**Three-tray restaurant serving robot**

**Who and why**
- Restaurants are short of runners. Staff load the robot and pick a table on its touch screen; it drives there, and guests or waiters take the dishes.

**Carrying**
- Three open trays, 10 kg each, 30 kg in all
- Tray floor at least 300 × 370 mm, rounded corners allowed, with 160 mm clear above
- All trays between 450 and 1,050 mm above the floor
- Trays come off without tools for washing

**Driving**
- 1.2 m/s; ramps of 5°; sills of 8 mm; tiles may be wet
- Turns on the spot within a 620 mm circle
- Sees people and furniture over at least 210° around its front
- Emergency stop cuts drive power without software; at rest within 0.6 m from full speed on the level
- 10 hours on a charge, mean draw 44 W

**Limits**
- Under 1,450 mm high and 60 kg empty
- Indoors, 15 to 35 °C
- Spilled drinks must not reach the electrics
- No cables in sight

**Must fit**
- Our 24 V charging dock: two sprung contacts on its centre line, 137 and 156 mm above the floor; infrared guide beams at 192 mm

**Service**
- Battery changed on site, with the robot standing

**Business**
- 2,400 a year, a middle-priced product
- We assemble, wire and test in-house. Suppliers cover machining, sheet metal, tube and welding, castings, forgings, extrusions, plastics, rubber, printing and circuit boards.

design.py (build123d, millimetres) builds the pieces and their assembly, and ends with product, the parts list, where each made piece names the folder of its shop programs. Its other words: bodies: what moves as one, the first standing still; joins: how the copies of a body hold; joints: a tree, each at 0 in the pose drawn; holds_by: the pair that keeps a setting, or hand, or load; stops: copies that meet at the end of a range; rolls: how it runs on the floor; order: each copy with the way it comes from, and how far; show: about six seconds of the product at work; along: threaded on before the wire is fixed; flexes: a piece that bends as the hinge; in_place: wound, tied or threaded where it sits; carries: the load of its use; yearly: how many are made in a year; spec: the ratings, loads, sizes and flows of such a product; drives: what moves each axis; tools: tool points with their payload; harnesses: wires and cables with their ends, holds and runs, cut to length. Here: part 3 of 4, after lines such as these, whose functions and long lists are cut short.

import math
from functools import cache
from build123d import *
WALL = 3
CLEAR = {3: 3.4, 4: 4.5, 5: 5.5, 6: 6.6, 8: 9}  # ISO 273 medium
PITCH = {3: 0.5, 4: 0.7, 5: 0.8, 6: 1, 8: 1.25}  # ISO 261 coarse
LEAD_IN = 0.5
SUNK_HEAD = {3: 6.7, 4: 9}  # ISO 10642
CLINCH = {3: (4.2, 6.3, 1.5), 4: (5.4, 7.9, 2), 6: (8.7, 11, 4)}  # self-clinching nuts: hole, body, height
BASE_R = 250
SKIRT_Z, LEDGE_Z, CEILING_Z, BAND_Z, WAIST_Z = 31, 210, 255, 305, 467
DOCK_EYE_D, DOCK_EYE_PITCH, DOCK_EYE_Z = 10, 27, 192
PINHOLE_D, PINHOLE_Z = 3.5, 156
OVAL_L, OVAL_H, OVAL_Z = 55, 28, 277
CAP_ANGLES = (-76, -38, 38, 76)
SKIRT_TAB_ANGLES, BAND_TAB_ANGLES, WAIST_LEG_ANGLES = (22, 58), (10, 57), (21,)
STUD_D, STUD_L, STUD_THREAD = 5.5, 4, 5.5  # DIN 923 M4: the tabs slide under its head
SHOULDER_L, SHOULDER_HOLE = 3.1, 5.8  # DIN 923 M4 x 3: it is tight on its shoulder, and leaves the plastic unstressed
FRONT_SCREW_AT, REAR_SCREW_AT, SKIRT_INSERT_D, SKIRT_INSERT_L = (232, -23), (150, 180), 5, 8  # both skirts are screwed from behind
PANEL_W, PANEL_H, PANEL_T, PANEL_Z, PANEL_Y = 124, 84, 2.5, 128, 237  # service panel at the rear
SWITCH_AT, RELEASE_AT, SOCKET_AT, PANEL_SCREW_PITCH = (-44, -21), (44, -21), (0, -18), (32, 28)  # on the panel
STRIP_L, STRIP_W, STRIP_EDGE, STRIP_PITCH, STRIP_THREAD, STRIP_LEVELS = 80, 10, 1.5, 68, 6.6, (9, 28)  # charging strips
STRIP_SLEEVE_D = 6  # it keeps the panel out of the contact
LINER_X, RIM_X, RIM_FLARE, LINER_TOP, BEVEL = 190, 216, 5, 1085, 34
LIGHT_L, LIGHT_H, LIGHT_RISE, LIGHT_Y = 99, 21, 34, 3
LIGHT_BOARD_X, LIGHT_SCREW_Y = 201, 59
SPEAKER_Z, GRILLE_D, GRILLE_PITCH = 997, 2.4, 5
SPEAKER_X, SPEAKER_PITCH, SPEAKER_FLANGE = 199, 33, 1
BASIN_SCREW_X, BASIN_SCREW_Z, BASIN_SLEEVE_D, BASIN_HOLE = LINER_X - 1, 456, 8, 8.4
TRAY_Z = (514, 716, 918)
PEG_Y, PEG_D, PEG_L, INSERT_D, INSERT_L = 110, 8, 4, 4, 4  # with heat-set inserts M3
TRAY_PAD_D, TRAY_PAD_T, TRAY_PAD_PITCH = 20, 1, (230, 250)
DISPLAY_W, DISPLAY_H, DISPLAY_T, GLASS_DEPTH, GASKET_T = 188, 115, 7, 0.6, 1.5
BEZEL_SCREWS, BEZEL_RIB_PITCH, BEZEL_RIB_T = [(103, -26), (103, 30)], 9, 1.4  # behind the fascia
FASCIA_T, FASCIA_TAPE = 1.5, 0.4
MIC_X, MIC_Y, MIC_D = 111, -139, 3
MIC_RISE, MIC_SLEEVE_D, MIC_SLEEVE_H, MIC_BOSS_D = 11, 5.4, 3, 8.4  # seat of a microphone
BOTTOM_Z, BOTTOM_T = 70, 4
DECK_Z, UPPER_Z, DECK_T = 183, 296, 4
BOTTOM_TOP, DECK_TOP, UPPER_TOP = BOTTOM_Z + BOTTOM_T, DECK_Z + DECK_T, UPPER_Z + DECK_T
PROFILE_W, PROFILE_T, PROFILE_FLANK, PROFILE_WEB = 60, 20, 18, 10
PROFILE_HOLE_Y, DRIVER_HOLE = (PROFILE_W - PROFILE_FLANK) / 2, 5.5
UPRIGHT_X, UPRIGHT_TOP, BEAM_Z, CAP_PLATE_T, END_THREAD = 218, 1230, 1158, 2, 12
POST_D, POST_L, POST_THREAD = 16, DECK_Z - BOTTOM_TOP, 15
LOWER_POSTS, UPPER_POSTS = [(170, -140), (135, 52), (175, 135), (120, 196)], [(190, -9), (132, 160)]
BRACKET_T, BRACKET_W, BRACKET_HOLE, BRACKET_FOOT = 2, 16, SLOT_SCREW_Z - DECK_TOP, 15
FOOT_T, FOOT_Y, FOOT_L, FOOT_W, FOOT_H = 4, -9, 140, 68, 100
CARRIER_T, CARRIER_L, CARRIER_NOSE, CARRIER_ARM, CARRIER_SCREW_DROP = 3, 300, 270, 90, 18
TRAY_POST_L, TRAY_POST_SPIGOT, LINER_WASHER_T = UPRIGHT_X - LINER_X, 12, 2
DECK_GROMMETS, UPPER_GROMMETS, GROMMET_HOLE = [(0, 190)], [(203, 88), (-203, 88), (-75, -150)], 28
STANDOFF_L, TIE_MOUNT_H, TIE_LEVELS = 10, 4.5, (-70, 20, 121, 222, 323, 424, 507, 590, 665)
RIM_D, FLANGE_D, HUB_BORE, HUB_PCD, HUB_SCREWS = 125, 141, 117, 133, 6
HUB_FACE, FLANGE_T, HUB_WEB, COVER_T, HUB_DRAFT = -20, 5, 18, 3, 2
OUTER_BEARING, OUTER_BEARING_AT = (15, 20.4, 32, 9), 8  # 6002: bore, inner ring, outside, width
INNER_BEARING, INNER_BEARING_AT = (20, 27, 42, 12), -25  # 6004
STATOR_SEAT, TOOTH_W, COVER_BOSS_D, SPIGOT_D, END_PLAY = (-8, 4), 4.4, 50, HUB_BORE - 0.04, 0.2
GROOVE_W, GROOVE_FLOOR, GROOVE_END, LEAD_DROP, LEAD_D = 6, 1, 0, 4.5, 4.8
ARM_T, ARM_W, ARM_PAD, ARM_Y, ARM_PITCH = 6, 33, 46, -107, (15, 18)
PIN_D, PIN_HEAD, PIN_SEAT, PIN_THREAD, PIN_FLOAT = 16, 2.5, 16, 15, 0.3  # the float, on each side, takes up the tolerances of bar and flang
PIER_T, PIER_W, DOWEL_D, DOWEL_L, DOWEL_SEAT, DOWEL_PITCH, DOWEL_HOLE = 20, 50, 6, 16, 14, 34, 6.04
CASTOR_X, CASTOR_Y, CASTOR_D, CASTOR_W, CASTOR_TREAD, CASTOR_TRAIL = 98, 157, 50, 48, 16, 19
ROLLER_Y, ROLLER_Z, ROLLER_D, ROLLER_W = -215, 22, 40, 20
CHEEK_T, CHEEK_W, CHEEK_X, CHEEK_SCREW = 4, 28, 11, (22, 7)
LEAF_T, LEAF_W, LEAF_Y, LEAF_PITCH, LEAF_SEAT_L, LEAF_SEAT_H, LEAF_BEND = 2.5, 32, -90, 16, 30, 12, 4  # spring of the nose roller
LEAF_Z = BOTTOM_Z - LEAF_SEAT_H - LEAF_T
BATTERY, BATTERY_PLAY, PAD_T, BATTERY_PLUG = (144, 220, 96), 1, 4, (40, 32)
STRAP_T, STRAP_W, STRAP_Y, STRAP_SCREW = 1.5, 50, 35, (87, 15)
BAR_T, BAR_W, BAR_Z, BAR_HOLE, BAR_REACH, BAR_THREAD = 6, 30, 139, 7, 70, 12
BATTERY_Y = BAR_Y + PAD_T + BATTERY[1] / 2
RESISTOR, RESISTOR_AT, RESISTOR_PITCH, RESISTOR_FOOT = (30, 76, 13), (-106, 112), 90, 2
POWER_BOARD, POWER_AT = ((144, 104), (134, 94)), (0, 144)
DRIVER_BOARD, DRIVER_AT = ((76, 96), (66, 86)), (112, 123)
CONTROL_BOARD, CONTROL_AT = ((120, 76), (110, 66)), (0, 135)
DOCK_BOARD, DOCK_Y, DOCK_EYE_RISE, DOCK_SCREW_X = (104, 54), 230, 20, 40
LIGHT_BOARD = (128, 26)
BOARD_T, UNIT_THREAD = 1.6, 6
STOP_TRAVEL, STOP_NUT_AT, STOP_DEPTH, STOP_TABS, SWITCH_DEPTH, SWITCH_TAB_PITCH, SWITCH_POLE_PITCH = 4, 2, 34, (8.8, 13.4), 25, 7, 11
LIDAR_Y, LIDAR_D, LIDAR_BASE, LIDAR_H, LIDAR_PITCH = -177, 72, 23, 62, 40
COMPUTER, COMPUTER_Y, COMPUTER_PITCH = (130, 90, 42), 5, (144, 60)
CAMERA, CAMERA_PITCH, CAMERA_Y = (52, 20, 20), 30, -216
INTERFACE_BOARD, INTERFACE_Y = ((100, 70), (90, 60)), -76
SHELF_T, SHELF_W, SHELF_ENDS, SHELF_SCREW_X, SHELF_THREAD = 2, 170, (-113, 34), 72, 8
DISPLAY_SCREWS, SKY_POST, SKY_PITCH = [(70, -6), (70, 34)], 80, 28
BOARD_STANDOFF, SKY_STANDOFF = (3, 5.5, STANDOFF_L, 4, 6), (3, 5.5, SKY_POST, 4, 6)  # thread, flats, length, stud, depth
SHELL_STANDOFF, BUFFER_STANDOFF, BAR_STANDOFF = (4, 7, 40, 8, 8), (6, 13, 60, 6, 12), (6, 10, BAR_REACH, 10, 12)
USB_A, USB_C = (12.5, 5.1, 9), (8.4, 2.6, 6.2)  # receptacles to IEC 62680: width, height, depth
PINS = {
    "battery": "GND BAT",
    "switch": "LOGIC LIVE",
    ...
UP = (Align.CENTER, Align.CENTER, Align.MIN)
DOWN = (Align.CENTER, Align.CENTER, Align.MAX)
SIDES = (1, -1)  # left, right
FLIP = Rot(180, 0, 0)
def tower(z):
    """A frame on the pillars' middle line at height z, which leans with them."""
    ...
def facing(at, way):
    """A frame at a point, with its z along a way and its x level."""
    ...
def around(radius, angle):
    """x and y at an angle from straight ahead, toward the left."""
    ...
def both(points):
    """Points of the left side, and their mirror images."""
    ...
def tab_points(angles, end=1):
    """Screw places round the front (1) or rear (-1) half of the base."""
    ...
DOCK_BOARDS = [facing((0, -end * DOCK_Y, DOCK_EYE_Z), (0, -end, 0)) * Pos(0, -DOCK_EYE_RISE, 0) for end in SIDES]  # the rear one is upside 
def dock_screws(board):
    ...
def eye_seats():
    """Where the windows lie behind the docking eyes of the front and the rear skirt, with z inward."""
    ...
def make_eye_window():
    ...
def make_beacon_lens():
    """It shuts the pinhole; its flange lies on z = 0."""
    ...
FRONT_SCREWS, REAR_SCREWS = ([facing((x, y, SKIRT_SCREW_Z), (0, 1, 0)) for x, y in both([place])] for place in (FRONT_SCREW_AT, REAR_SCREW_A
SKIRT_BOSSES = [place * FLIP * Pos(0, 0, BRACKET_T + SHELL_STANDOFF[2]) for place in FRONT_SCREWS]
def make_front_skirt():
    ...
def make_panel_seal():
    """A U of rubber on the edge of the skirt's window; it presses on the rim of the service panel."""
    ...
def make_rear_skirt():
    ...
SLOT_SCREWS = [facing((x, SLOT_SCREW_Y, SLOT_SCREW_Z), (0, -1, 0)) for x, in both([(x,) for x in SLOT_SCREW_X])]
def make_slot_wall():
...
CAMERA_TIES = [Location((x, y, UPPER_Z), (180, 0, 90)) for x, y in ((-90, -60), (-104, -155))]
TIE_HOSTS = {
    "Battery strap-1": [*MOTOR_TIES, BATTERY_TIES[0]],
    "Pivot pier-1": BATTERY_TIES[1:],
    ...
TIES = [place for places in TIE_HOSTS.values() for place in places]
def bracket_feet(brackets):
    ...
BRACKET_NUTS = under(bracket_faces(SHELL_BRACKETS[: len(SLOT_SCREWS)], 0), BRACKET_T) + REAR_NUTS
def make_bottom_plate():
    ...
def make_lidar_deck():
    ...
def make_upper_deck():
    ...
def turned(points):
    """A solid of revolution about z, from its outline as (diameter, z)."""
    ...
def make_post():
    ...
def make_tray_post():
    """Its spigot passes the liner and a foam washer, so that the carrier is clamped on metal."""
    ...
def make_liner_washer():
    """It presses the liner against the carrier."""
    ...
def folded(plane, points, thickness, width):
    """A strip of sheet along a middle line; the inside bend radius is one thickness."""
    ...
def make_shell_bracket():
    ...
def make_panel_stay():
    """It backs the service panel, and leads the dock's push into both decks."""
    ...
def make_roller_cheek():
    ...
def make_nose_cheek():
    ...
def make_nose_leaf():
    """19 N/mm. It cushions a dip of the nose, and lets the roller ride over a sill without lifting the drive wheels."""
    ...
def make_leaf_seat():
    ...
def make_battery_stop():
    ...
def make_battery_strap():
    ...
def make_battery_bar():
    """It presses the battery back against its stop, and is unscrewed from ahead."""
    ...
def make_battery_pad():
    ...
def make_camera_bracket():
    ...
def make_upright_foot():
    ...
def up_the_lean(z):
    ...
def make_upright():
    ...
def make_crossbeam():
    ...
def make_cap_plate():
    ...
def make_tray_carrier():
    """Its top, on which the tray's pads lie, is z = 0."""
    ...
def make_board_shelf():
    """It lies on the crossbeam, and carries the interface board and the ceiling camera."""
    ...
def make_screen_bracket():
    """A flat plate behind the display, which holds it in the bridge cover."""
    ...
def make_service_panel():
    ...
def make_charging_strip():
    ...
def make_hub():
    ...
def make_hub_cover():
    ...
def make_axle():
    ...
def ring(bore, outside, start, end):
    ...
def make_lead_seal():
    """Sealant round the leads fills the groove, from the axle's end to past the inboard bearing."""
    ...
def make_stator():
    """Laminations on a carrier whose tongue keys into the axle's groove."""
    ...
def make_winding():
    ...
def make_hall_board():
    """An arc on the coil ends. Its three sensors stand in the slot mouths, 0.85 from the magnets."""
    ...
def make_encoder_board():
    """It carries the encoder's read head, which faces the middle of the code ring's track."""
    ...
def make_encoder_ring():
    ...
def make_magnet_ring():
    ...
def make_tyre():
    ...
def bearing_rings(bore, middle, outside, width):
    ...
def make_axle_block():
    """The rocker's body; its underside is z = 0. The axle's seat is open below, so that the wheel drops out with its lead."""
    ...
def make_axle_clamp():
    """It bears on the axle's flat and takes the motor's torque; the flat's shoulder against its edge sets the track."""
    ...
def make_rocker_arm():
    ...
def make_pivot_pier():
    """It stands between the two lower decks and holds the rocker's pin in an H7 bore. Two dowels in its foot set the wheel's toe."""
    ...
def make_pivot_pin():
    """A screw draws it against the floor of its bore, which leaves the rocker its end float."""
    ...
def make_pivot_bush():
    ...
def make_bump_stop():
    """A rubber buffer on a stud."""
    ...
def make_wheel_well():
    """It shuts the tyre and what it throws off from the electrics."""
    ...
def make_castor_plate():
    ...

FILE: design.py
def make_castor_hood():
    axle, gap = Location((CASTOR_TRAIL, 0, CASTOR_D / 2 - BOTTOM_Z), (90, 0, 0)), CASTOR_W - 2 * CASTOR_TREAD - 0.6
    with BuildPart() as hood:
        with BuildSketch(axle):
            Circle(CASTOR_D / 2 + 3)
            Rectangle(3 * CASTOR_D, 3 * CASTOR_D, rotation=-20, align=(Align.CENTER, Align.MAX), mode=Mode.SUBTRACT)
        extrude(amount=CASTOR_W / 2 - 0.5, both=True)
        with Locations((0, 0, -9.1)):
            Cylinder(9, CASTOR_D / 2, align=DOWN)
        add([axle * ring(0, CASTOR_D + 2, side * gap / 2, side * CASTOR_W) for side in SIDES], mode=Mode.SUBTRACT)
        with Locations(axle):
            Cylinder(15, gap)
            Cylinder(3, CASTOR_W - 8)
        Cylinder(4.05, 31.6, align=DOWN, mode=Mode.SUBTRACT)
    return hood.part


def make_castor_wheel():
    outer, inner = CASTOR_W / 2, CASTOR_W / 2 - CASTOR_TREAD
    with BuildPart() as wheel:
        add(turned([(0, outer), (CASTOR_D, outer), (CASTOR_D, inner), (6.1, inner), (6.1, outer - 3.9), (0, outer - 3.9)]))
        fillet(wheel.edges().filter_by(GeomType.CIRCLE).group_by(SortBy.RADIUS)[-1], 2.5)
        add(ring(12, 36, outer - 1.5, outer), mode=Mode.SUBTRACT)
    return wheel.part


def make_nose_roller():
    with BuildPart() as roller:
        Cylinder(ROLLER_D / 2, ROLLER_W)
        fillet(roller.edges().filter_by(GeomType.CIRCLE), 4)
        Cylinder(8, 2 * CHEEK_X - 0.6)
        Hole(10.1 / 2)
    return roller.part


def make_roller_sleeve():
    return ring(6.2, 10, -CHEEK_X, CHEEK_X)


def make_basin_sleeve():
    """It goes in through the basin, once that has slid into the waist."""
    return ring(6.2, BASIN_SLEEVE_D, BASIN_SCREW_X - UPRIGHT_X - (PROFILE_T - PROFILE_WEB) / 2, 0)


def make_basin_washer():
    return ring(BASIN_SLEEVE_D - 0.2, 11, BASIN_SCREW_X - LINER_X, 0)


def make_strip_sleeve():
    return ring(4.2, STRIP_SLEEVE_D, -PANEL_T, 0)


def make_battery():
    with BuildPart() as battery:
        Box(*BATTERY, align=UP)
        fillet(battery.edges(), 4)
        add(mouths([BATTERY_SOCKET], 16, 8.6, 8), mode=Mode.SUBTRACT)  # XT60
        with Locations(BATTERY_SOCKET * Pos(0, 0, -2)), GridLocations(7.2, 0, 2, 1):
            Cylinder(2.2, 6, align=DOWN)
    return battery.part


def make_brake_resistor():
    with BuildPart() as resistor:
        Box(*RESISTOR, align=UP)
        chamfer(resistor.edges().filter_by(Axis.Y).group_by(Axis.Z)[-1], 2)
        Box(RESISTOR[0], RESISTOR_PITCH + 10, RESISTOR_FOOT, align=UP)
        with GridLocations(0, RESISTOR_PITCH, 1, 2):
            Hole(CLEAR[4] / 2)
    return resistor.part


def mouths(places, width, height, depth):
    return [place * Pos(-width / 2, -height / 2, -depth) * Solid.make_box(width, height, depth) for place in places]


def make_lidar_base():
    with BuildPart() as base:
        Cylinder(LIDAR_D / 2, LIDAR_BASE, align=UP)
        Cylinder(10, LIDAR_BASE + 15, align=UP)  # spindle
        with Locations(LIDAR_SOCKET):
            Box(16, 12, 10, align=DOWN)
        add(mouths([LIDAR_SOCKET], *USB_C), mode=Mode.SUBTRACT)
        with GridLocations(LIDAR_PITCH, LIDAR_PITCH, 2, 2):
            Hole(3 / 2, UNIT_THREAD)
    return base.part


def make_lidar_rotor():
    with BuildPart() as rotor:
        add(turned([(0, LIDAR_H), (LIDAR_D - 3, LIDAR_H), (LIDAR_D - 2, LIDAR_BASE + 0.5), (20.1, LIDAR_BASE + 0.5), (20.1, LIDAR_BASE + 15.1), (0, LIDAR_BASE + 15.1)]))
        fillet(rotor.edges().filter_by(GeomType.CIRCLE).sort_by(Axis.Z)[-1], 4)
        with Locations(facing((0, LIDAR_D / 2, LIDAR_H - 14), (0, 1, 0))), GridLocations(22, 0, 2, 1):  # sender and receiver
            Hole(5, 7)
    return rotor.part

def make_computer():
    width, length, height = COMPUTER
    with BuildPart() as computer:
        Box(*COMPUTER, align=UP)
        fillet(computer.edges().filter_by(Axis.Y).group_by(Axis.Z)[-1], 3)
        Box(COMPUTER_PITCH[0] + 14, length - 10, 2, align=UP)
        with Locations((0, 0, height)), GridLocations(8, 0, 15, 1):  # cooling fins
            Box(5, length, 16, mode=Mode.SUBTRACT)
        with GridLocations(*COMPUTER_PITCH, 2, 2):
            Hole(CLEAR[4] / 2)
        add(mouths(USB_SOCKETS, *USB_A) + mouths([LINK_SOCKET], 11, 4.5, 5), mode=Mode.SUBTRACT)
    return computer.part


CAMERA_THREADS = [place for side in SIDES for place in (Pos(side * CAMERA_PITCH / 2, 0, 0), facing((side * CAMERA_PITCH / 2, CAMERA[1] / 2, 12), (0, -1, 0)))]


def make_depth_camera():
    with BuildPart() as camera:
        with BuildSketch():
            RectangleRounded(*CAMERA[:2], 5)
        extrude(amount=CAMERA[2])
        with Locations((0, 0, CAMERA[2])), GridLocations(OVAL_L - OVAL_H - 1, 0, 2, 1):
            Cone(7, 6, 3, align=UP)
        with Locations(CAMERA_THREADS):
            Hole(3 / 2, UNIT_THREAD)
        add(mouths([CAMERA_SOCKET], *USB_C), mode=Mode.SUBTRACT)
    return camera.part


def make_display():
    with BuildPart() as display:
        Box(DISPLAY_W, DISPLAY_H, DISPLAY_T, align=DOWN)
        with Locations(DISPLAY_SOCKET):  # driver board
            Box(60, 26, 4, align=DOWN)
        add(mouths([DISPLAY_SOCKET], 22, 4.5, 3), mode=Mode.SUBTRACT)
        with Locations(level(both(DISPLAY_SCREWS), -DISPLAY_T)):
            Hole(3 / 2, DISPLAY_T - 2)
    return display.part


def bare_board(size, holes, diameter=3.2):
    with BuildPart() as board:
        with BuildSketch():
            Rectangle(*size)
            with Locations(holes):
                Circle(diameter / 2, mode=Mode.SUBTRACT)
        extrude(amount=BOARD_T)
    return board.part


def four_hole_board(size, pitch):
    return bare_board(size, grid(Pos(), pitch))


def make_power_board():
    return four_hole_board(*POWER_BOARD)


def make_motor_driver():
    return four_hole_board(*DRIVER_BOARD)


def make_motion_controller():
    return four_hole_board(*CONTROL_BOARD)


def make_docking_board():
    return bare_board(DOCK_BOARD, both([(DOCK_SCREW_X, 0)]))


def make_light_board():
    return bare_board(LIGHT_BOARD, both([(LIGHT_SCREW_Y, 0)]))


def make_interface_board():
    with BuildPart() as board:
        add(four_hole_board(*INTERFACE_BOARD))
        with Locations((0, 0, BOARD_T)):
            Box(34, 30, 10, align=UP)  # processor under its heat sink
            with GridLocations(INTERFACE_BOARD[0][0] - 14, 0, 2, 1):  # sockets
                Box(14, 46, 8, align=UP)
        with Locations((0, 0, BOARD_T + 4)), GridLocations(5, 0, 6, 1):
            Box(3, 30, 6, align=UP, mode=Mode.SUBTRACT)
        for name, place in INTERFACE_SOCKETS.items():
            add(mouths([place], {"feed": 11, "display": 22}.get(name, 5.5), 4, 5), mode=Mode.SUBTRACT)
        with Locations(MIC_SOCKETS):
            Box(6, 6, 5, align=DOWN)
        add(mouths(MIC_SOCKETS, 4, 4.4, 3), mode=Mode.SUBTRACT)
    return board.part


def make_sky_camera():
    with BuildPart() as camera:
        add(bare_board((SKY_PITCH + 8, 30), both([(SKY_PITCH / 2, 0)])))
        Box(16, 16, 10, align=UP)
        Cylinder(7, 22, align=UP)
        with Locations(SKY_SOCKET):
            Box(8.5, 6, 4, align=DOWN)
        add(mouths([SKY_SOCKET], 5.5, 4, 3), mode=Mode.SUBTRACT)
    return camera.part


def make_antenna():
    with BuildPart() as antenna:
        Box(60, 16, 1, align=UP)
        with Locations((27, 0, 0)):
            Box(6, 5, 4, align=UP)
    return antenna.part


def make_microphone():
    """An electret capsule in its rubber sleeve, which is 0.2 tight in the seat. The sound enters at z = 0."""
    outside = MIC_SLEEVE_D + 0.2
    return turned([(0, 0.6), (MIC_D, 0.6), (MIC_D, 0), (outside - 2 * LEAD_IN, 0), (outside, LEAD_IN), (outside, MIC_SLEEVE_H), (0, MIC_SLEEVE_H)])


def make_speaker():
    """Its front is z = 0."""
    with BuildPart() as speaker:
        with BuildSketch():
            RectangleRounded(40, 40, 3.5)
            with GridLocations(SPEAKER_PITCH, SPEAKER_PITCH, 2, 2):
                Circle(3.2 / 2, mode=Mode.SUBTRACT)
        extrude(amount=SPEAKER_FLANGE)
        add(turned([(0, 0), (37, 0), (36, 2), (24, 8), (30, 8), (30, 18), (0, 18)]))
        Cone(17, 6, 5, align=UP, mode=Mode.SUBTRACT)
        with Locations((17, 0, 4)):  # solder tags
            Box(8, 14, 2, align=UP)
    return speaker.part


def make_stop_body():
    with BuildPart() as body:
        add(turned([(0, -9.5), (16, -9.5), (16, 0), (20, 0), (20, 4), (18, 5), (13.2, 5), (13.2, 0), (0, 0)]))
    return body.part


def make_stop_head():
    with BuildPart() as head:
        add(turned([(0, STOP_TRAVEL), (13, STOP_TRAVEL), (13, 13), (30, 13), (30, 27), (0, 27)]))
        fillet(head.edges().filter_by(GeomType.CIRCLE).sort_by(Axis.Z)[-1], 7)
    return head.part


def make_stop_nut():
    with BuildPart() as nut:
        add(ring(16, 20, -STOP_NUT_AT - 4, -STOP_NUT_AT))
        with PolarLocations(10, 12):
            Hole(1)
    return nut.part


def make_stop_contacts():
    with BuildPart() as contacts:
        with Locations((0, 0, -9.5)):
            Box(20, 20, 6, align=DOWN)
            Box(17.5, 17.8, 18.5, align=DOWN)
            with GridLocations(*STOP_TABS, 2, 2):
                Box(2.8, 0.5, STOP_DEPTH - 9.5, align=DOWN)
    return contacts.part


def rocker_switch(poles):
    with BuildPart() as switch:
        add(turned([(0, -17), (22.8, -17), (22.8, -8), (23.8, -PANEL_T), (22.8, -PANEL_T), (22.8, 0), (26, 0), (25, 2.2), (0, 2.2)]))
        with Locations(Location((0, 0, 2), (10, 0, 0))):  # rocker
            Cylinder(9.6, 4)
        with GridLocations(SWITCH_POLE_PITCH, SWITCH_TAB_PITCH, poles, 2):
            Box(6.3, 0.8, SWITCH_DEPTH, align=DOWN)
    return switch.part


def make_main_switch():
    return rocker_switch(1)


def make_release_switch():
    return rocker_switch(2)


def make_charge_socket():
    return turned([(0, -13), (6.5, -13), (6.5, -8), (8, -8), (8, 0), (10, 0), (10, 2), (5.6, 2), (5.6, -7), (0, -7)])


def make_socket_cap():
    """A rubber plug on a strap, whose ring stays round the socket's collar."""
    with BuildPart() as cap:
        add([ring(9.8, 13, 0, 1), turned([(0, -3), (5, -3), (5.8, -2), (5.8, 2), (13, 2), (13, 5), (0, 5)])])
        add(folded(Plane.YZ, [(-6, 0.5), (-16, 0.5), (-16, 4.5), (-6, 4.5)], 1, 4))
    return cap.part


def make_grommet():
    bore, lip = GROMMET_HOLE - 6, GROMMET_HOLE + 4
    return turned([(bore, -2), (lip - 2, -2), (lip, 0), (GROMMET_HOLE, 0), (GROMMET_HOLE, DECK_T), (lip, DECK_T), (lip - 2, DECK_T + 2), (bore, DECK_T + 2)])


def make_tie_mount():
    with BuildPart() as mount:
        Box(16, 16, 1.5, align=UP)
        Box(9, 7, TIE_MOUNT_H, align=UP)
        with Locations((0, 0, 1.5)):
            Box(5, 7, 1.8, align=UP, mode=Mode.SUBTRACT)
    return mount.part


# ======== Fasteners
@cache
def button_screw(size, length):
    """ISO 7380."""
    with BuildPart() as screw:
        with BuildSketch(Plane.XZ):
            with BuildLine():
                rim, crown = (min(0.95 * size, 7), 0.08 * size), (0.4 * size, 0.55 * size)
                Polyline(crown, (0, crown[1]), (0, -length), (0.38 * size, -length), (size / 2, 0.12 * size - length), (size / 2, 0), (rim[0], 0), rim)
                RadiusArc(crown, rim, 1.1 * size)
            make_face()
        revolve(axis=Axis.Z)
        with BuildSketch(Plane.XY.offset(crown[1])):
            RegularPolygon(0.31 * size, 6, major_radius=False)
        extrude(amount=-0.35 * size, mode=Mode.SUBTRACT)
    return screw.part


def sunk_screw(size, length):
    """ISO 10642."""
    head, (key, socket) = SUNK_HEAD[size], {3: (2, 1.3), 4: (2.5, 1.8)}[size]
    with BuildPart() as screw:
        add(turned([(0, -length), (0.8 * size, -length), (size, 0.1 * size - length), (size, (size - head) / 2), (head, 0), (0, 0)]))
        with BuildSketch():
            RegularPolygon(key / 2, 6, major_radius=False)
        extrude(amount=-socket, mode=Mode.SUBTRACT)
    return screw.part


def make_dowel():
    """ISO 2338."""
    return turned([(0, 0), (DOWEL_D - 1.2, 0), (DOWEL_D, 0.6), (DOWEL_D, DOWEL_L - 0.6), (DOWEL_D - 1.2, DOWEL_L), (0, DOWEL_L)])


@cache
def pan_screw(size, length):
    """ISO 7045 M3, or a tapping screw 2.9 with its point."""
    tip, point = (2.3, 0.4) if size == 3 else (0.6, 2.3)
    with BuildPart() as screw:
        add(turned([(0, -length), (tip, -length), (size, point - length), (size, 0), (5.5, 0), (5.5, 1.3), (3.5, 2.4), (0, 2.4)]))
        with BuildSketch(Plane.XY.offset(1.1)):
            Rectangle(3, 0.7)
            Rectangle(0.7, 3)
        extrude(amount=2, mode=Mode.SUBTRACT)
    return screw.part


def hex_nut(size, flats, height):
    with BuildPart() as nut:
        with BuildSketch():
            RegularPolygon(flats / 2, 6, major_radius=False)
            Circle(size / 2, mode=Mode.SUBTRACT)
        extrude(amount=height)
    return nut.part


def lock_nut(size):
    """ISO 10511."""
    flats, height, top = {4: (7, 3.2, 5), 6: (10, 5.2, 7)}[size]
    with BuildPart() as nut:
        add([hex_nut(size, flats, height), turned([(size, height), (0.94 * flats, height), (0.94 * flats, top - 0.7), (0.8 * flats, top), (size, top)])])
    return nut.part


def clinch_nut(size):
    hole, body, height = CLINCH[size]
    return turned([(size, -0.9), (hole, -0.9), (hole, 0), (body, 0), (body, height), (size, height)])


@cache
def shoulder_screw(length):
    """DIN 923 M4, standing on its shoulder."""
    with BuildPart() as stud:
        add(turned([(0, -STUD_THREAD), (4, -STUD_THREAD), (4, 0), (STUD_D, 0), (STUD_D, length), (8.5, length), (8.5, length + 2.4), (0, length + 2.4)]))
        with Locations((0, 0, length + 2.4)):
            Box(10, 1.2, 2.4, mode=Mode.SUBTRACT)
    return stud.part


def make_skirt_insert():
    return ring(4, SKIRT_INSERT_D, -SKIRT_INSERT_L, 0)


def make_tray_insert():
    return ring(3, INSERT_D, -INSERT_L, 0)


@cache
def standoff(size, flats, length, stud, depth):
    """Hexagon standoff on z = 0, with a stud below and a tapped hole in its top."""
    with BuildPart() as spacer:
        with BuildSketch():
            RegularPolygon(flats / 2, 6, major_radius=False)
        extrude(amount=length)
        Cylinder(size / 2, stud, align=DOWN)
        with Locations((0, 0, length)):
            Hole(size / 2, depth)
    return spacer.part


def put(piece, places):
    return [place * piece for place in places]


if __name__ == "__main__":
    outer_rings, inner_rings = bearing_rings(*OUTER_BEARING), bearing_rings(*INNER_BEARING)
    board_lift = STANDOFF_L + BOARD_T
    up_camera = CAMERA_BRACKET * CAMERA_SEAT
    assembly = Compound(children=[
        Pos(0, 0, BOTTOM_Z) * make_bottom_plate(),  # Bottom plate-1
        Pos(0, 0, DECK_Z) * make_lidar_deck(),  # Lidar deck-1
        Pos(0, 0, UPPER_Z) * make_upper_deck(),  # Upper deck-1
        *put(make_post(), level(both(LOWER_POSTS), BOTTOM_TOP) + level(both(UPPER_POSTS), DECK_TOP)),  # Post
        *put(button_screw(6, 16), under(level(both(LOWER_POSTS), BOTTOM_Z)) + level(both(LOWER_POSTS), DECK_TOP)),  # Post screw
        *put(button_screw(6, 16), under(level(both(UPPER_POSTS), DECK_Z))),  # Post screw
        *put(button_screw(6, 16), level(both(UPPER_POSTS[1:]), UPPER_TOP) + level(both(UPPER_POSTS[:1]), UPPER_TOP + FOOT_T)),  # Post screw
        *put(make_shell_bracket(), SHELL_BRACKETS),  # Shell bracket
        *put(clinch_nut(4), BRACKET_NUTS),  # Bracket nut
        *put(button_screw(4, 6), raised(bracket_feet(SHELL_BRACKETS), BRACKET_T)),  # Bracket screw
        *put(make_grommet(), level(DECK_GROMMETS, DECK_Z) + level(UPPER_GROMMETS, UPPER_Z)),  # Grommet
        *put(make_tie_mount(), TIES),  # Tie mount

        *put(make_castor_plate(), CASTORS),  # Castor plate
        *put(make_castor_hood(), CASTORS),  # Castor hood
        *put(make_castor_wheel(), CASTOR_WHEELS),  # Castor wheel
        *put(button_screw(4, 6), under(CASTOR_SCREWS, 2)),  # Castor screw
        LEAF_SEAT * make_leaf_seat(),  # Leaf seat-1
        Pos(0, 0, LEAF_Z) * make_nose_leaf(),  # Nose leaf-1
        *put(sunk_screw(4, 25), LEAF_SCREWS),  # Leaf screw
        *put(lock_nut(4), under(LEAF_HOLES)),  # Leaf nut
        *put(make_nose_cheek(), CHEEKS[:2]),  # Nose cheek
        *put(button_screw(4, 12), under(CHEEK_SCREWS[:4], LEAF_T)),  # Nose bolt
        *put(lock_nut(4), raised(CHEEK_SCREWS[:4], CHEEK_T)),  # Nose nut
        *put(make_roller_cheek(), CHEEKS[2:]),  # Roller cheek
        *put(button_screw(4, 8), raised(CHEEK_SCREWS[4:], CHEEK_T)),  # Cheek screw
        ROLLERS[0] * make_nose_roller(),  # Nose roller-1
        ROLLERS[1] * make_nose_roller(),  # Tail roller-1
        *put(make_roller_sleeve(), ROLLERS),  # Roller sleeve
        *put(button_screw(6, 40), raised(ROLLERS, CHEEK_X + CHEEK_T)),  # Roller bolt
        *put(lock_nut(6), under(ROLLERS, CHEEK_X + CHEEK_T)),  # Roller nut

        *put(make_axle(), WHEELS),  # Axle
        *put(make_stator(), WHEELS),  # Stator
        *put(make_winding(), WHEELS),  # Winding
        *put(make_hall_board(), WHEELS),  # Hall board
        *put(make_lead_seal(), WHEELS),  # Lead seal
        *put(make_encoder_board(), WHEELS),  # Encoder board
        *put(make_encoder_ring(), WHEELS),  # Encoder ring
        *put(make_magnet_ring(), WHEELS),  # Magnet ring
        *put(make_hub(), WHEELS),  # Hub
        *put(make_hub_cover(), WHEELS),  # Hub cover
        *put(make_tyre(), WHEELS),  # Tyre
        *put(outer_rings[0], raised(WHEELS, OUTER_BEARING_AT)),  # Outboard bearing inner ring
        *put(outer_rings[1], raised(WHEELS, OUTER_BEARING_AT)),  # Outboard bearing outer ring
        *put(inner_rings[0], raised(WHEELS, INNER_BEARING_AT)),  # Inboard bearing inner ring
        *put(inner_rings[1], raised(WHEELS, INNER_BEARING_AT)),  # Inboard bearing outer ring
        *put(button_screw(4, 8), under([wheel * hole for wheel in WHEELS for hole in PolarLocations(HUB_PCD / 2, HUB_SCREWS)], COVER_T - HUB_FACE)),  # Hub screw
        *put(make_axle_block(), BLOCKS),  # Axle block
        *put(make_axle_clamp(), CLAMPS),  # Axle clamp
        *put(button_screw(6, 25), under([clamp * hole for clamp in CLAMPS for hole in CLAMP_HOLES])),  # Axle screw
        *put(make_rocker_arm(), ARMS),  # Rocker arm
        *put(button_screw(6, 20), under([block * hole for block in BLOCKS for hole in ARM_HOLES], ARM_T)),  # Arm screw
        *put(make_pivot_bush(), BUSHES),  # Pivot bush
        *put(make_pivot_pin(), raised(PIVOTS, -PIN_SEAT)),  # Pivot pin
        *put(button_screw(8, 16), under(PIVOTS, PIER_T)),  # Pivot screw
        *put(make_pivot_pier(), PIERS),  # Pivot pier
        *put(make_dowel(), raised(DOWELS, -BOTTOM_T)),  # Dowel
        *put(button_screw(6, 16), under(PIERS, BOTTOM_T) + raised(PIERS, POST_L + DECK_T)),  # Pier screw
        *put(standoff(*BUFFER_STANDOFF), BUFFER_STANDOFFS),  # Buffer standoff
        *put(make_bump_stop(), raised(BUFFER_STANDOFFS, BUFFER_STANDOFF[2])),  # Bump stop
        *put(make_wheel_well(), WELLS),  # Wheel well
        *put(shoulder_screw(SHOULDER_L), WELL_SCREWS),  # Well screw

        Pos(0, BATTERY_Y, BOTTOM_TOP) * make_battery(),  # Battery-1
        Pos(0, STRAP_Y, BOTTOM_TOP) * make_battery_strap(),  # Battery strap-1
        *put(make_battery_pad(), [Pos(0, STRAP_Y, BOTTOM_TOP + BATTERY[2]), BATTERY_BAR * FLIP]),  # Battery pad
        BATTERY_STOP * make_battery_stop(),  # Battery stop-1
        BATTERY_BAR * make_battery_bar(),  # Battery bar-1
        *put(standoff(*BAR_STANDOFF), raised(BAR_SCREWS, -BAR_REACH)),  # Bar standoff
        *put(button_screw(6, 16), raised(BAR_SCREWS, BAR_T)),  # Bar screw
        *put(clinch_nut(4), raised(BATTERY_SCREWS, STRAP_T)),  # Battery nut
        *put(button_screw(4, 10), under(BATTERY_SCREWS, BOTTOM_T)),  # Battery screw
        RESISTOR_SEAT * make_brake_resistor(),  # Brake resistor-1
        *put(button_screw(4, 6), raised(RESISTOR_SCREWS, RESISTOR_FOOT)),  # Resistor screw
        POWER * Pos(0, 0, STANDOFF_L) * make_power_board(),  # Power board-1
        *put(make_motor_driver(), raised(DRIVERS, STANDOFF_L)),  # Motor driver
        CONTROL * Pos(0, 0, STANDOFF_L) * make_motion_controller(),  # Motion controller-1
        *put(standoff(*BOARD_STANDOFF), LOWER_STANDOFFS + CONTROL_STANDOFFS + INTERFACE_STANDOFFS + CAMERA_STANDOFFS),  # Board standoff
        *put(pan_screw(3, 6), raised(LOWER_STANDOFFS + CONTROL_STANDOFFS + INTERFACE_STANDOFFS, board_lift) + raised(SKY_POSTS, SKY_POST + BOARD_T)),  # Board screw
        STAY * make_panel_stay(),  # Panel stay-1
        *put(button_screw(4, 8), raised(STAY_SCREWS, DECK_T)),  # Stay screw
        PANEL * make_service_panel(),  # Service panel-1
        *put(make_charging_strip(), STRIPS),  # Charging strip
        *put(make_strip_sleeve(), STRIP_SCREWS),  # Strip sleeve
        *put(button_screw(4, 8), under(STRIP_SCREWS, PANEL_T)),  # Strip screw
        PANEL * Pos(*SWITCH_AT, PANEL_T) * make_main_switch(),  # Main switch-1
        PANEL * Pos(*RELEASE_AT, PANEL_T) * make_release_switch(),  # Release switch-1
        PANEL * Pos(*SOCKET_AT, PANEL_T) * make_charge_socket(),  # Charge socket-1
        PANEL * Pos(*SOCKET_AT, PANEL_T) * make_socket_cap(),  # Socket cap-1
        PANEL * Pos(*SOCKET_AT, 0) * FLIP * hex_nut(8, 13, 4),  # Socket nut-1
        *put(button_screw(4, 8), raised(PANEL_SCREWS, PANEL_T)),  # Panel screw
        *put(make_docking_board(), DOCK_BOARDS),  # Docking board
        *put(pan_screw(2.9, 9.5), under([place for board in DOCK_BOARDS for place in dock_screws(board)], BOARD_T)),  # Docking screw
        LIDAR * make_lidar_base(),  # Lidar base-1
        LIDAR * make_lidar_rotor(),  # Lidar rotor-1
        *put(pan_screw(3, 8), under(LIDAR_SCREWS, DECK_T)),  # Lidar screw
        COMPUTER_SEAT * make_computer(),  # Computer-1
        *put(button_screw(4, 6), raised(COMPUTER_SCREWS, 2)),  # Computer screw
        *put(make_depth_camera(), [FRONT_CAMERA, up_camera]),  # Depth camera
        CAMERA_BRACKET * make_camera_bracket(),  # Camera bracket-1
        *put(button_screw(4, 6), raised([CAMERA_BRACKET * foot for foot in CAMERA_FEET], BRACKET_T)),  # Bracket screw
        *put(pan_screw(3, 8), raised(CAMERA_STANDOFFS, STANDOFF_L + DECK_T)),  # Standoff screw
        *put(pan_screw(3, 6), under([up_camera * place for place in CAMERA_THREADS[::2]], BRACKET_T)),  # Camera screw

        Pos() * make_front_skirt(),  # Front skirt-1
        Pos() * make_rear_skirt(),  # Rear skirt-1
        Pos() * make_panel_seal(),  # Panel seal-1
        *put(make_eye_window(), eye_seats()),  # Eye window
        *put(make_beacon_lens(), [board * Pos(0, DOCK_EYE_RISE + PINHOLE_Z - DOCK_EYE_Z, BASE_R - WALL - DOCK_Y) for board in DOCK_BOARDS]),  # Beacon lens
        Pos() * make_slot_wall(),  # Slot wall-1
        Pos() * make_sensor_band(),  # Sensor band-1
        oval_place(0) * make_camera_window(),  # Camera window-1
        *put(make_oval_cap(), [oval_place(angle) for angle in CAP_ANGLES]),  # Oval cap
        Pos() * make_waist(),  # Waist-1
        Pos() * make_waist_gasket(),  # Waist gasket-1
        Pos() * make_basin(),  # Basin-1
        Pos() * make_basin_window(),  # Basin window-1
        *put(make_basin_seal(), HALVES),  # Basin seal
        *put(make_liner_seal(), HALVES),  # Liner seal
        *put(make_skirt_insert(), under(SKIRT_BOSSES)),  # Skirt insert
        *put(standoff(*SHELL_STANDOFF), under(SKIRT_BOSSES)),  # Skirt standoff
        *put(button_screw(4, 8), FRONT_SCREWS),  # Skirt screw
        *put(shoulder_screw(SHOULDER_L), REAR_SCREWS),  # Rear skirt screw
        *put(shoulder_screw(STUD_L), level([point for end in SIDES for point in tab_points(BAND_TAB_ANGLES, end)], UPPER_TOP)),  # Tab stud
        *put(shoulder_screw(STUD_L), under(level([point for end in SIDES for point in tab_points(SKIRT_TAB_ANGLES, end)], BOTTOM_Z))),  # Tab stud
        *put(standoff(*SHELL_STANDOFF), BAND_STANDOFFS),  # Band standoff
        *put(button_screw(4, 8), raised(BAND_STANDOFFS, SHELL_STANDOFF[2] + WALL)),  # Band screw
        *put(button_screw(4, 8), raised(SLOT_SCREWS, WALL)),  # Slot screw
        *put(button_screw(4, 8), raised(WAIST_LEGS, WALL)),  # Waist screw

        *put(make_upright_foot(), FEET),  # Upright foot
        *put(make_upright(), UPRIGHTS),  # Upright
        *put(button_screw(6, 35), under(UPRIGHT_NUTS, FOOT_T + PROFILE_T)),  # Upright bolt
        *put(lock_nut(6), UPRIGHT_NUTS),  # Upright nut
        *put(button_screw(6, 16), raised(FOOT_HOLES, FOOT_T)),  # Foot screw
        *put(clinch_nut(6), under(FOOT_HOLES, DECK_T)),  # Foot nut
        *put(make_tray_post(), TRAY_POSTS),  # Tray post
        *put(make_liner_washer(), raised(TRAY_POSTS, WALL)),  # Liner washer
        *put(button_screw(6, 30), raised(TRAY_POSTS, TRAY_POST_L + PROFILE_T)),  # Tray post bolt
        *put(make_basin_sleeve(), BASIN_SCREWS),  # Basin sleeve
        *put(make_basin_washer(), BASIN_SCREWS),  # Basin washer
        *put(button_screw(6, 45), BASIN_SCREWS),  # Basin screw
        Pos() * make_left_liner(),  # Left liner-1
        Pos() * make_right_liner(),  # Right liner-1
        Pos() * make_left_pillar_shell(),  # Left pillar shell-1
        Pos() * make_right_pillar_shell(),  # Right pillar shell-1
        *put(pan_screw(2.9, 13), under(shell_screws(1) + shell_screws(-1), WALL)),  # Pillar screw

        *put(make_light_diffuser(), [place for side in SIDES for place in light_places(LINER_X, side)]),  # Light diffuser
        *put(make_light_board(), under([place for side in SIDES for place in light_places(LIGHT_BOARD_X + BOARD_T, side)])),  # Light board
        *put(pan_screw(2.9, 9.5), raised(light_screws(1) + light_screws(-1), BOARD_T)),  # Light screw
        *put(make_speaker(), SPEAKERS),  # Speaker
        *put(pan_screw(2.9, 6.5), raised(speaker_screws(1) + speaker_screws(-1), SPEAKER_FLANGE)),  # Speaker screw
        *put(make_tray_carrier(), CARRIERS),  # Tray carrier
        *put(make_tray_catch(), raised([carrier * peg for carrier in CARRIERS for peg in TRAY_PEGS], PEG_L)),  # Tray catch
        *put(make_tray_pad(), [place for carrier in CARRIERS for place in grid(carrier, TRAY_PAD_PITCH)]),  # Tray pad
        *put(button_screw(6, 12), under(TRAY_POSTS, CARRIER_T)),  # Carrier screw
        *put(make_tray(), TRAYS),  # Tray
        *put(make_tray_insert(), TRAY_INSERTS),  # Tray insert
        *put(make_ball_stud(), TRAY_INSERTS),  # Ball stud

        tower(BEAM_Z) * make_crossbeam(),  # Crossbeam-1
        *put(button_screw(6, 30), BEAM_BOLTS),  # Beam bolt
        *put(make_cap_plate(), CAP_PLATES),  # Cap plate
        *put(button_screw(6, 12), [plate * Pos(0, way * PROFILE_HOLE_Y, CAP_PLATE_T) for plate in CAP_PLATES for way in SIDES]),  # Cap plate screw
        Pos() * make_bridge_housing(),  # Bridge housing-1
        *put(pan_screw(2.9, 32), raised(HOUSING_SCREWS, PROFILE_T)),  # Housing screw
        Pos() * make_bridge_cover(),  # Bridge cover-1
        *put(pan_screw(2.9, 9.5), under(COVER_SCREWS, CAP_PLATE_T)),  # Cover screw
        SHELF * make_board_shelf(),  # Board shelf-1
        *put(clinch_nut(3), under(INTERFACE_STANDOFFS + SKY_POSTS, SHELF_T)),  # Shelf nut
        *put(button_screw(4, 8), raised(SHELF_SCREWS, SHELF_T)),  # Shelf screw
        SCREEN_BRACKET * make_screen_bracket(),  # Screen bracket-1
        *put(clinch_nut(3), under([SCREEN_BRACKET * Pos(point) for point in both(BEZEL_SCREWS)])),  # Bezel nut
        *put(sunk_screw(3, 12), BEZEL_HOLES),  # Bezel screw
        DISPLAY * make_display(),  # Display-1
        DISPLAY * make_display_gasket(),  # Display gasket-1
        *put(pan_screw(3, 6), under([SCREEN_BRACKET * Pos(point) for point in both(DISPLAY_SCREWS)])),  # Display screw
        SCREEN * Pos(0, 0, FASCIA_TAPE) * make_fascia(),  # Fascia-1
        INTERFACE_TOP * make_interface_board(),  # Interface board-1
        *put(make_antenna(), ANTENNAS),  # Antenna
        *put(make_microphone(), MIC_SEATS),  # Microphone
        *put(standoff(*SKY_STANDOFF), SKY_POSTS),  # Camera standoff
        SKY_CAMERA * make_sky_camera(),  # Sky camera-1
        SKY_SEAT * make_sky_window(),  # Sky window-1
        STOP_SEAT * make_stop_body(),  # Stop body-1
        STOP_SEAT * make_stop_head(),  # Stop head-1
        STOP_SEAT * Pos(0, 0, STOP_NUT_AT - WALL) * make_stop_nut(),  # Stop nut-1
        STOP_SEAT * make_stop_contacts(),  # Stop contacts-1
    ])


# ======== Wiring
# Rails: 24 V from the battery through a 20 A fuse: 10 A at rated torque, 22 A at most for seconds.
#   DRIVE: through two 30 A relays in series and a 10 A fuse for each motor driver (4 A rated, 10 A peak). 100 ohm across one relay
#   charges the drivers' capacitors before it closes; the drivers report this rail's voltage, which shows a welded contact.
#   LOGIC, 24 V, 2 A: through a 3 A fuse and the main switch to the converters, and to the drivers' processors and gates.
#   12 V, 3 A from the power board: computer 1.3 A, interface board 0.8 A, lights 0.3 A, relay coils 0.2 A. 5 V, 0.3 A from it: motion controller.
#   The computer feeds lidar and depth cameras over USB, the interface board feeds display, ceiling camera, microphones and speakers.
# Each hub motor: its driver, by the Motor harness (three phases, Hall sensors, encoder); the drivers hang on the CAN bus (Drive, Trunk).
# Docking receivers: motion controller (Dock); the front ones find the dock, the rear ones lead the strips onto it.
# Lights: the motion controller's three switches (Pillar). Charging: two diodes of the power board (Strips, Socket).
# Stop button (Right pillar, Trunk): each of its two contacts carries the coil current of one relay, K1's on the plus side (STOP) and K2's
#   on the minus side (HALT), so both drop at once, with no timer or firmware. The motion controller reads both, and locks out if they differ.
#   Dropped, K1 lays DRIVE on the brake resistor (Brake), and the motors brake as generators; the drivers stay awake and hold this at 1.5 m/s2.
# K1's coil also runs through the second pole of the release switch (Release) and the break contact of the charge socket (Socket): with the
#   brake released for pushing, or a plug in the socket, the drives get no power. The motion controller reads these too (ARMED, PLUGGED).
# There is no friction brake: it is parked on the level.
def at(place, x=0, y=0, z=0):
    return [round(v, 3) for v in (place * Pos(x, y, z)).position]


def toward(place, x=0, y=0, z=1):
    return [round(v, 5) for v in (place * Pos(x, y, z)).position - place.position]


def header(board, ref, **words):
    return {"board": board, "ref": ref, **words}


def end(copy, kind, place, **words):
    """Its wires leave along z of the place, in a row along x."""
    return {"on": copy, "by": kind, "at": at(place), "out": toward(place), "row": toward(place, 1, 0, 0), **words}


def tie_mount(place):
    return f"Tie mount-{TIES.index(place) + 1}"


def tie(place, bundle, **words):
    return {"tie": tie_mount(place), "at": at(place, 0, 0, TIE_MOUNT_H + bundle / 2 + 0.1), "along": toward(place, 1, 0, 0), **words}


def one_to_one(plug, first, second, size, amps, signal=None):
    """A wire for each pin of a plug; the supply's are red and black, and may be of another size than the signals'."""
    wires, colours = [], iter(("yellow", "green", "blue", "white", "orange", "violet", "grey", "brown", "pink", "white-blue"))
    for pin, net in enumerate(PINS[plug].split(), 1):
        supply = net[0] == "+" or net in ("GND", "BAT", "DRIVE", "SOCKET", "STRIP") or plug == "switch"
        kind = f"{size} {'black' if net == 'GND' else 'red'}" if supply else f"{signal or size} {next(colours)}"
        wires += [[net, f"{first}.{pin}", f"{second}.{pin}", kind, amps if supply else 0.05]] if net != "-" else []
    return wires


def link(name, after, first, second, way, holds=(), **conductors):
    """A harness with two ends, a and b."""
    return {"name": name, "after": after, "ends": {"a": first, "b": second}, "holds": dict(holds), "runs": [{**way, "via": ["a", *way["via"], "b"]}], **conductors}


def ready_made(kind, diameter, amps, first="a", second="b"):
    return [{"kind": kind, "d": diameter, "from": first, "to": second, "amps": amps}]


def motor_harness(k, hand, side):
    lead = WHEELS[k - 1] * Pos(0, -LEAD_DROP, STATOR_SEAT[0]) * FLIP
    wires = [[net, f"phases.{pin}", f"motor.{net}", f"AWG20 PTFE {colour}", 4] for pin, (net, colour) in enumerate(zip("UVW", ("yellow", "green", "blue")), 1)]
    wires += one_to_one("halls", "halls", "motor", "AWG28 PTFE", 0.05)
    pins = {net: at(lead, *around(0.9, 120 * n)) for n, net in enumerate("UVW")} | {str(n): at(lead, *around(1.9, 360 * n / 7)) for n in range(1, 8)}
    return {
        "name": f"{hand.title()} motor",
        "after": "Board screw-1",
        "ends": {  # the housings go on once the hub cover is over the leads
            "motor": end(f"Stator-{k}", "lead", lead, pins=pins),
            "phases": header(f"Motor driver-{k}", "J2", fitted_in_place=True),
            "halls": header(f"Motor driver-{k}", "J3", fitted_in_place=True),
        },
        "holds": {"t": tie(MOTOR_TIES[k - 1], 4.3)},
        "runs": [
            {"via": ["motor", 160, at(lead, 0, 0, 25), at(lead, 0, 0, 62), [side * 94, -4, 104], [side * 83, 12, 129], "t"], "cover": "sleeve"},
            ["t", 75, [side * 98, 78, 130], "phases"],
            ["t", 70, [side * 100, 72, 120], "halls"],
        ],
        "wires": wires,
    }


def pillar_harness(k, hand, side):
    liner, upright = f"@{hand} liner", UPRIGHTS[k - 1]
    tags = SPEAKERS[k - 1] * facing((21, 0, 5), (1, 0, 0))
    ends = {
        "ctl": header("Motion controller-1", f"J{3 + k}"),
        **{f"light{n}": header(f"Light board-{3 * k - 3 + n}", "J1", after=liner) for n in (1, 2, 3)},
        "speaker": end(f"Speaker-{k}", "solder", tags, pitch=6, after=liner),
        "amplifier": end("Interface board-1", "JST PH 2", INTERFACE_TOP * INTERFACE_SOCKETS[f"{hand} speaker"], after="@bridge"),
    }
    holds = {"deck": tie(DECK_TIES[k - 1], 6), **{f"t{n}": tie(place, 6) for n, place in enumerate(PILLAR_TIES[k - 1])}, "beam": tie(BEAM_TIES[k - 1], 4.5, after="@bridge")}
    climb = [word for n in range(1, len(TIE_LEVELS)) for word in (TIE_LEVELS[n] - TIE_LEVELS[n - 1] + 2, f"t{n}")]
    runs = [
        {"via": ["ctl", 140, [side * 85, 125, 235], "deck", 265, [side * 198, 92, 235], [*UPPER_GROMMETS[k - 1], UPPER_TOP], [side * 222, 45, 350], "t0"], "cover": "braid"},
        {"via": ["t0", *climb, 130, at(SHELF, side * 222, 38, 2), at(SHELF, side * 195, 14, 14), "beam"], "cover": "tape"},
        *([f"t{2 * n - 1}", 85, at(upright, 2 * side, 47, up_the_lean(z + LIGHT_RISE) - 14), f"light{n}"] for n, z in enumerate(TRAY_Z, 1)),
        ["t7", 85, at(upright, -14 * side, 48, up_the_lean(SPEAKER_Z) + 14), "speaker"],
        {"via": ["beam", 170, at(SHELF, side * 100, -14, 26), at(SHELF, side * 56, -50, 52), "amplifier"], "cover": "twisted"},
    ]
    wires = [[f"SPEAKER{pole}", f"amplifier.{pin}", f"speaker.{pin}", f"AWG24 {colour}", 0.5] for pin, pole, colour in ((1, "+", "brown"), (2, "-", "grey"))]
    for n, colour in enumerate(("white", "blue", "violet"), 1):
        wires += [["+12V", f"ctl.{3 + 2 * n}", f"light{n}.1", "AWG24 red", 0.05], [f"LIGHT{n}>LIGHT", f"ctl.{4 + 2 * n}", f"light{n}.2", f"AWG24 {colour}", 0.05]]
    if side > 0:
        ends["head"] = end("Interface board-1", "JST XH 4", INTERFACE_TOP * INTERFACE_SOCKETS["feed"], after="@bridge")
        runs.append({"via": ["beam", 180, at(SHELF, 110, -30, 26), at(SHELF, 60, -70, 56), "head"], "cover": "twisted"})
    else:
        tabs = {pin: at(place) for pin, place in zip("1324", grid(STOP_SEAT * Pos(0, 0, -STOP_DEPTH), STOP_TABS))}  # contacts 1-3 and 2-4
        ends["head"] = end("Stop contacts-1", "spade 2.8", STOP_SEAT * Pos(0, 0, -STOP_DEPTH) * FLIP, pins=tabs)
        runs.append({"via": ["beam", 255, at(SHELF, -115, 30, 14), at(SHELF, -80, 85, 4), at(SHELF, -20, 70, 4), "head"], "cover": "braid"})
    wires += [[net, f"ctl.{pin}", f"head.{pin}", f"AWG24 {colour}", 0.8 if side > 0 and pin < 3 else 0.05] for pin, net, colour in zip(range(1, 5), PINS[hand].split(), ("orange", "black", "yellow", "green"))]
    return {"name": f"{hand.title()} pillar", "after": "Foot screw-1", "ends": ends, "holds": holds, "runs": runs, "wires": wires}


def antenna_harness(k, hand, side):
    socket = end("Interface board-1", "U.FL", INTERFACE_TOP * Pos(side * 28, 29, BOARD_T), exit=toward(SHELF, 0, 1, 0))
    tape = {"by": "tape", "on": "Board shelf-1", "at": at(SHELF, side * 34, 10, SHELF_T + 0.7), "along": toward(SHELF, 0, 1, 0)}
    way = {"via": [60, "tape", 125, at(SHELF, side * 60, 48, 2), at(SHELF, side * 96, 62, -18)]}
    return link(f"{hand.title()} antenna", "Shelf screw-1", socket, end(f"Antenna-{k}", "lead", ANTENNAS[k - 1] * facing((30, 0, 2.5), (1, 0, 0))), way, {"tape": tape}, cables=ready_made("coax", 1.13, 0))


def microphone_harness(k, hand, side):
    socket = end("Interface board-1", "JST GH 2", INTERFACE_TOP * MIC_SOCKETS[k - 1])
    lead = end(f"Microphone-{k}", "lead", MIC_SEATS[k - 1] * Pos(0, 0, MIC_SLEEVE_H), pitch=1.5)
    way = {"via": [145, at(SHELF, side * 104, -116, 22), at(SHELF, side * 60, -104, 44)], "cover": "twisted"}
    return link(f"{hand.title()} microphone", "Shelf screw-1", socket, lead, way, wires=[["MIC", "a.1", "b.1", "AWG28 red", 0.001], ["GND", "a.2", "b.2", "AWG28 black", 0.001]])


HANDS = ((1, "left", 1), (2, "right", -1))  # copy, name, side
USB_PLUGS = [end("Computer-1", "USB-A", COMPUTER_SEAT * socket) for socket in USB_SOCKETS]
SWITCH_TABS, RELEASE_TABS = (PANEL * Pos(*place, PANEL_T - SWITCH_DEPTH) * Rot(180, 0, 90) for place in (SWITCH_AT, RELEASE_AT))
STRIP_RINGS = {pin: at(strip, STRIP_PITCH / 2, 0, -PANEL_T) for pin, strip in zip("13", STRIPS)}
DOCK_LOOP = [[x, y, DECK_TOP + 9] for x, y in ((56, -170), (62, -95), (84, -78), (102, -105), (105, -165), (132, -180))]  # it lets the front skirt come right off
HARNESSES = [
    link(
        "Battery", "Panel screw-1",
        header("Power board-1", "J1"),
        end("Battery-1", "XT60", Pos(0, BATTERY_Y, BOTTOM_TOP) * BATTERY_SOCKET, after="Bar screw-1"),
        {"via": [165, [36, 100, 156], [76, 82, 158], "t", 96, "t2", 205, [92, -125, 116], [92, -180, 106], [64, -202, 106]]},
        {"t": tie(BATTERY_TIES[0], 9), "t2": tie(BATTERY_TIES[1], 9)},
        wires=one_to_one("battery", "a", "b", "AWG12 silicone", 10),
    ),
    {
        "name": "Brake",
        "after": "Stay screw-2",
        "ends": {
            "board": header("Power board-1", "J8"),
            "release": end("Release switch-1", "spade 6.3", RELEASE_TABS * Pos(0, SWITCH_POLE_PITCH / 2, 0), pitch=SWITCH_TAB_PITCH),
            "resistor": end("Brake resistor-1", "lead", RESISTOR_SEAT * facing((0, -RESISTOR[1] / 2, 9), (0, -1, 0)), pitch=4),
        },
        "holds": {},
        "runs": [["board", 85, [-40, 176, 132], "release"], ["board", 150, [-52, 172, 150], [-86, 186, 168], "resistor"]],
        "wires": [
            ["GND", "board.1", "resistor.1", "AWG16 silicone black", 6],
            ["DRAG", "board.2", "resistor.2", "AWG16 silicone white", 6],
            ["DRAG", "board.3", "release.1", "AWG16 silicone white", 6],
            ["BRAKE", "board.4", "release.2", "AWG16 silicone orange", 6],
        ],
    },
    link(
        "Release", "Panel screw-1",
        header("Power board-1", "J9"),
        end("Release switch-1", "spade 6.3", RELEASE_TABS * Pos(0, -SWITCH_POLE_PITCH / 2, 0), pitch=SWITCH_TAB_PITCH),
        {"via": [70, [-54, 176, 124]]},
        wires=one_to_one("release", "a", "b", "AWG22", 0.1),
    ),
    link(
        "Switch", "Panel screw-1",
        header("Power board-1", "J2"),
        end("Main switch-1", "spade 6.3", SWITCH_TABS, pitch=SWITCH_TAB_PITCH),
        {"via": [80, [40, 172, 128]]},
        wires=one_to_one("switch", "a", "b", "AWG20 silicone", 2),
    ),
    link(
        "Socket", "Panel screw-1",
        header("Power board-1", "J6"),
        end("Charge socket-1", "solder", PANEL * Pos(*SOCKET_AT, PANEL_T - 13) * FLIP, pitch=2.4),
        {"via": [65, [-6, 200, 120]]},
        wires=one_to_one("socket", "a", "b", "AWG22", 3),
    ),
    link(
        "Strips", "Panel screw-1",
        header("Power board-1", "J7"),
        {"on": "Service panel-1", "by": "ring M4", "at": STRIP_RINGS["1"], "out": [-1, 0, 0], "row": [0, -1, 0], "pins": STRIP_RINGS},
        {"via": [135, [-36, 194, 146], [-72, 214, 148]]},
        wires=one_to_one("strips", "a", "b", "AWG18 silicone", 4),
    ),
    *(
        link(
            f"{hand.title()} drive", "Board screw-1",
            header("Power board-1", f"J{2 + k}"),
            header(f"Motor driver-{k}", "J1"),
            {"via": [110, [side * 90, 159, 140]], "cover": "twisted"},
            wires=[[f"DRIVE{k}>DRIVE" if net == "DRIVE" else net, *rest] for net, *rest in one_to_one("drive", "a", "b", "AWG16 silicone", 4, "AWG22 silicone")],
        )
        for k, hand, side in HANDS
    ),
    *(motor_harness(*hand) for hand in HANDS),
    link(
        "Trunk", "Computer screw-1",
        header("Power board-1", "J5"),
        header("Motion controller-1", "J1"),
        {"via": [205, [2, 178, 140], [*DECK_GROMMETS[0], DECK_Z], [0, 192, 236]], "cover": "braid"},
        wires=one_to_one("trunk", "a", "b", "AWG24", 1.3, "AWG26"),
    ),
    link(
        "Computer", "Computer screw-1",
        header("Motion controller-1", "J2"),
        end("Computer-1", "JST XH 4", COMPUTER_SEAT * LINK_SOCKET),
        {"via": [75, [-16, 90, 228]]},
        wires=one_to_one("computer", "a", "b", "AWG24", 1.3),
    ),
    link(
        "Dock", "Computer screw-1",
        header("Docking board-1", "J1"),
        header("Motion controller-1", "J3"),
        {"via": [390, *DOCK_LOOP, "t0", 120, "t1", 80, "t2", 145, [85, 98, 215], [48, 104, 232]], "cover": "braid"},
        {f"t{k}": tie(place, 3) for k, place in enumerate(DOCK_TIES)},
        wires=one_to_one("dock", "a", "b", "AWG26", 0.05),
    ),
    link(
        "Rear dock", "Computer screw-1",
        header("Docking board-2", "J1"),
        header("Motion controller-1", "J6"),
        {"via": [150, [52, 200, 215], [48, 185, 250]]},
        wires=one_to_one("dock", "a", "b", "AWG26", 0.05),
    ),
    link(
        "Lidar", "Computer screw-1",
        end("Lidar base-1", "USB-C", LIDAR * LIDAR_SOCKET),
        USB_PLUGS[0],
        {"via": [95, "t", 145, [-132, -46, 202]]},
        {"t": tie(LIDAR_TIE, 3.5)},
        cables=ready_made("USB cable", 3.5, 0.4),
    ),
    {
        "name": "Cameras",
        "after": "Post screw-21",
        "ends": {
            "usb1": USB_PLUGS[1],
            "usb2": USB_PLUGS[2],
            "front": end("Depth camera-1", "USB-C", FRONT_CAMERA * CAMERA_SOCKET),
            "upward": end("Depth camera-2", "USB-C", CAMERA_BRACKET * CAMERA_SEAT * CAMERA_SOCKET),
        },
        "holds": {"t": tie(CAMERA_TIES[0], 7), "t2": tie(CAMERA_TIES[1], 3.5)},
        "runs": [
            ["usb1", 165, [-132, 2, 235], [-105, -20, 275], "t"],
            ["usb2", 195, [-136, 24, 238], [-105, 0, 280], "t"],
            ["t", 100, "t2", 110, [-92, -205, 280], "front"],
            ["t", 195, [-78, -120, 272], [*UPPER_GROMMETS[2], UPPER_Z], [-80, -170, 328], "upward"],
        ],
        "cables": ready_made("USB cable", 3.5, 0.3, "usb1", "front") + ready_made("USB cable", 3.5, 0.3, "usb2", "upward"),
    },
    *(pillar_harness(*hand) for hand in HANDS),
    link(
        "Display", "Shelf screw-1",
        end("Interface board-1", "JST PHD 2x10", INTERFACE_TOP * INTERFACE_SOCKETS["display"]),
        end("Display-1", "JST PHD 2x10", DISPLAY * DISPLAY_SOCKET),
        {"via": [190, at(SHELF, -50, -70, 70), at(SHELF, -30, -56, 88), at(SHELF, -4, -72, 66)]},
        cables=ready_made("LVDS cable", 3.5, 0.5),
    ),
    link(
        "Sky camera", "Shelf screw-1",
        end("Interface board-1", "JST GH 4", INTERFACE_TOP * INTERFACE_SOCKETS["sky"]),
        end("Sky camera-1", "JST GH 4", SKY_CAMERA * SKY_SOCKET),
        {"via": [95]},
        cables=ready_made("USB cable", 2.6, 0.1),
    ),
    *(antenna_harness(*hand) for hand in HANDS),
    *(microphone_harness(*hand) for hand in HANDS),
]


# ======== The product
def copies(name, first, last):
    return [f"{name}-{k}" for k in range(first, last + 1)]


def ties_on(host):
    return [tie_mount(place) for place in TIE_HOSTS.get(host, ())]


def made(material, finish, *names, **words):
    return {name: {"folder": name.lower().replace(" ", "_"), "material": material, "finish": finish, **words} for name in names}


def standard(size, *names, **words):
    return {name: {"bought": size, **words} for name in names}


def unit(name, material, finish, grams, threads=()):
    return {"bought": name, "material": material, "finish": finish, "grams": grams, "threads": list(threads)}


def thread(size, place, length, male=False, pitch=None):
    return {"male": male, "d": size, "pitch": pitch or PITCH[size], "from": at(place), "to": at(place, 0, 0, length)}


def bought_standoff(metal, grams, size, flats, length, stud, depth):
    threads = [thread(size, FLIP, stud, male=True), thread(size, Pos(0, 0, length), -depth)]
    return unit(f"hexagon standoff M{size} x {length}, male-female, {flats} across flats", metal, metal, grams, threads)


def step(names, way=None, travel=None):
    names = [names] if isinstance(names, str) else names
    return {"put": names, "from": way, "travel": travel} if way else {"put": names}


def group(name, *steps):
    return {"group": name, "steps": list(steps)}


ABOVE, BELOW, AHEAD, BEHIND = (0, 0, 1), (0, 0, -1), (0, -1, 0), (0, 1, 0)
ALOFT, ALOW = toward(tower(WAIST_Z)), toward(tower(WAIST_Z), 0, 0, -1)  # up and down the lean
MOTOR = "frameless outer-rotor hub motor 24 V 150 W, 27 slots, with Hall sensors and encoder head"
CASTOR = "swivel castor with two wheels 50 x 16 with polyurethane treads, plate 42 x 42, 40 kg"
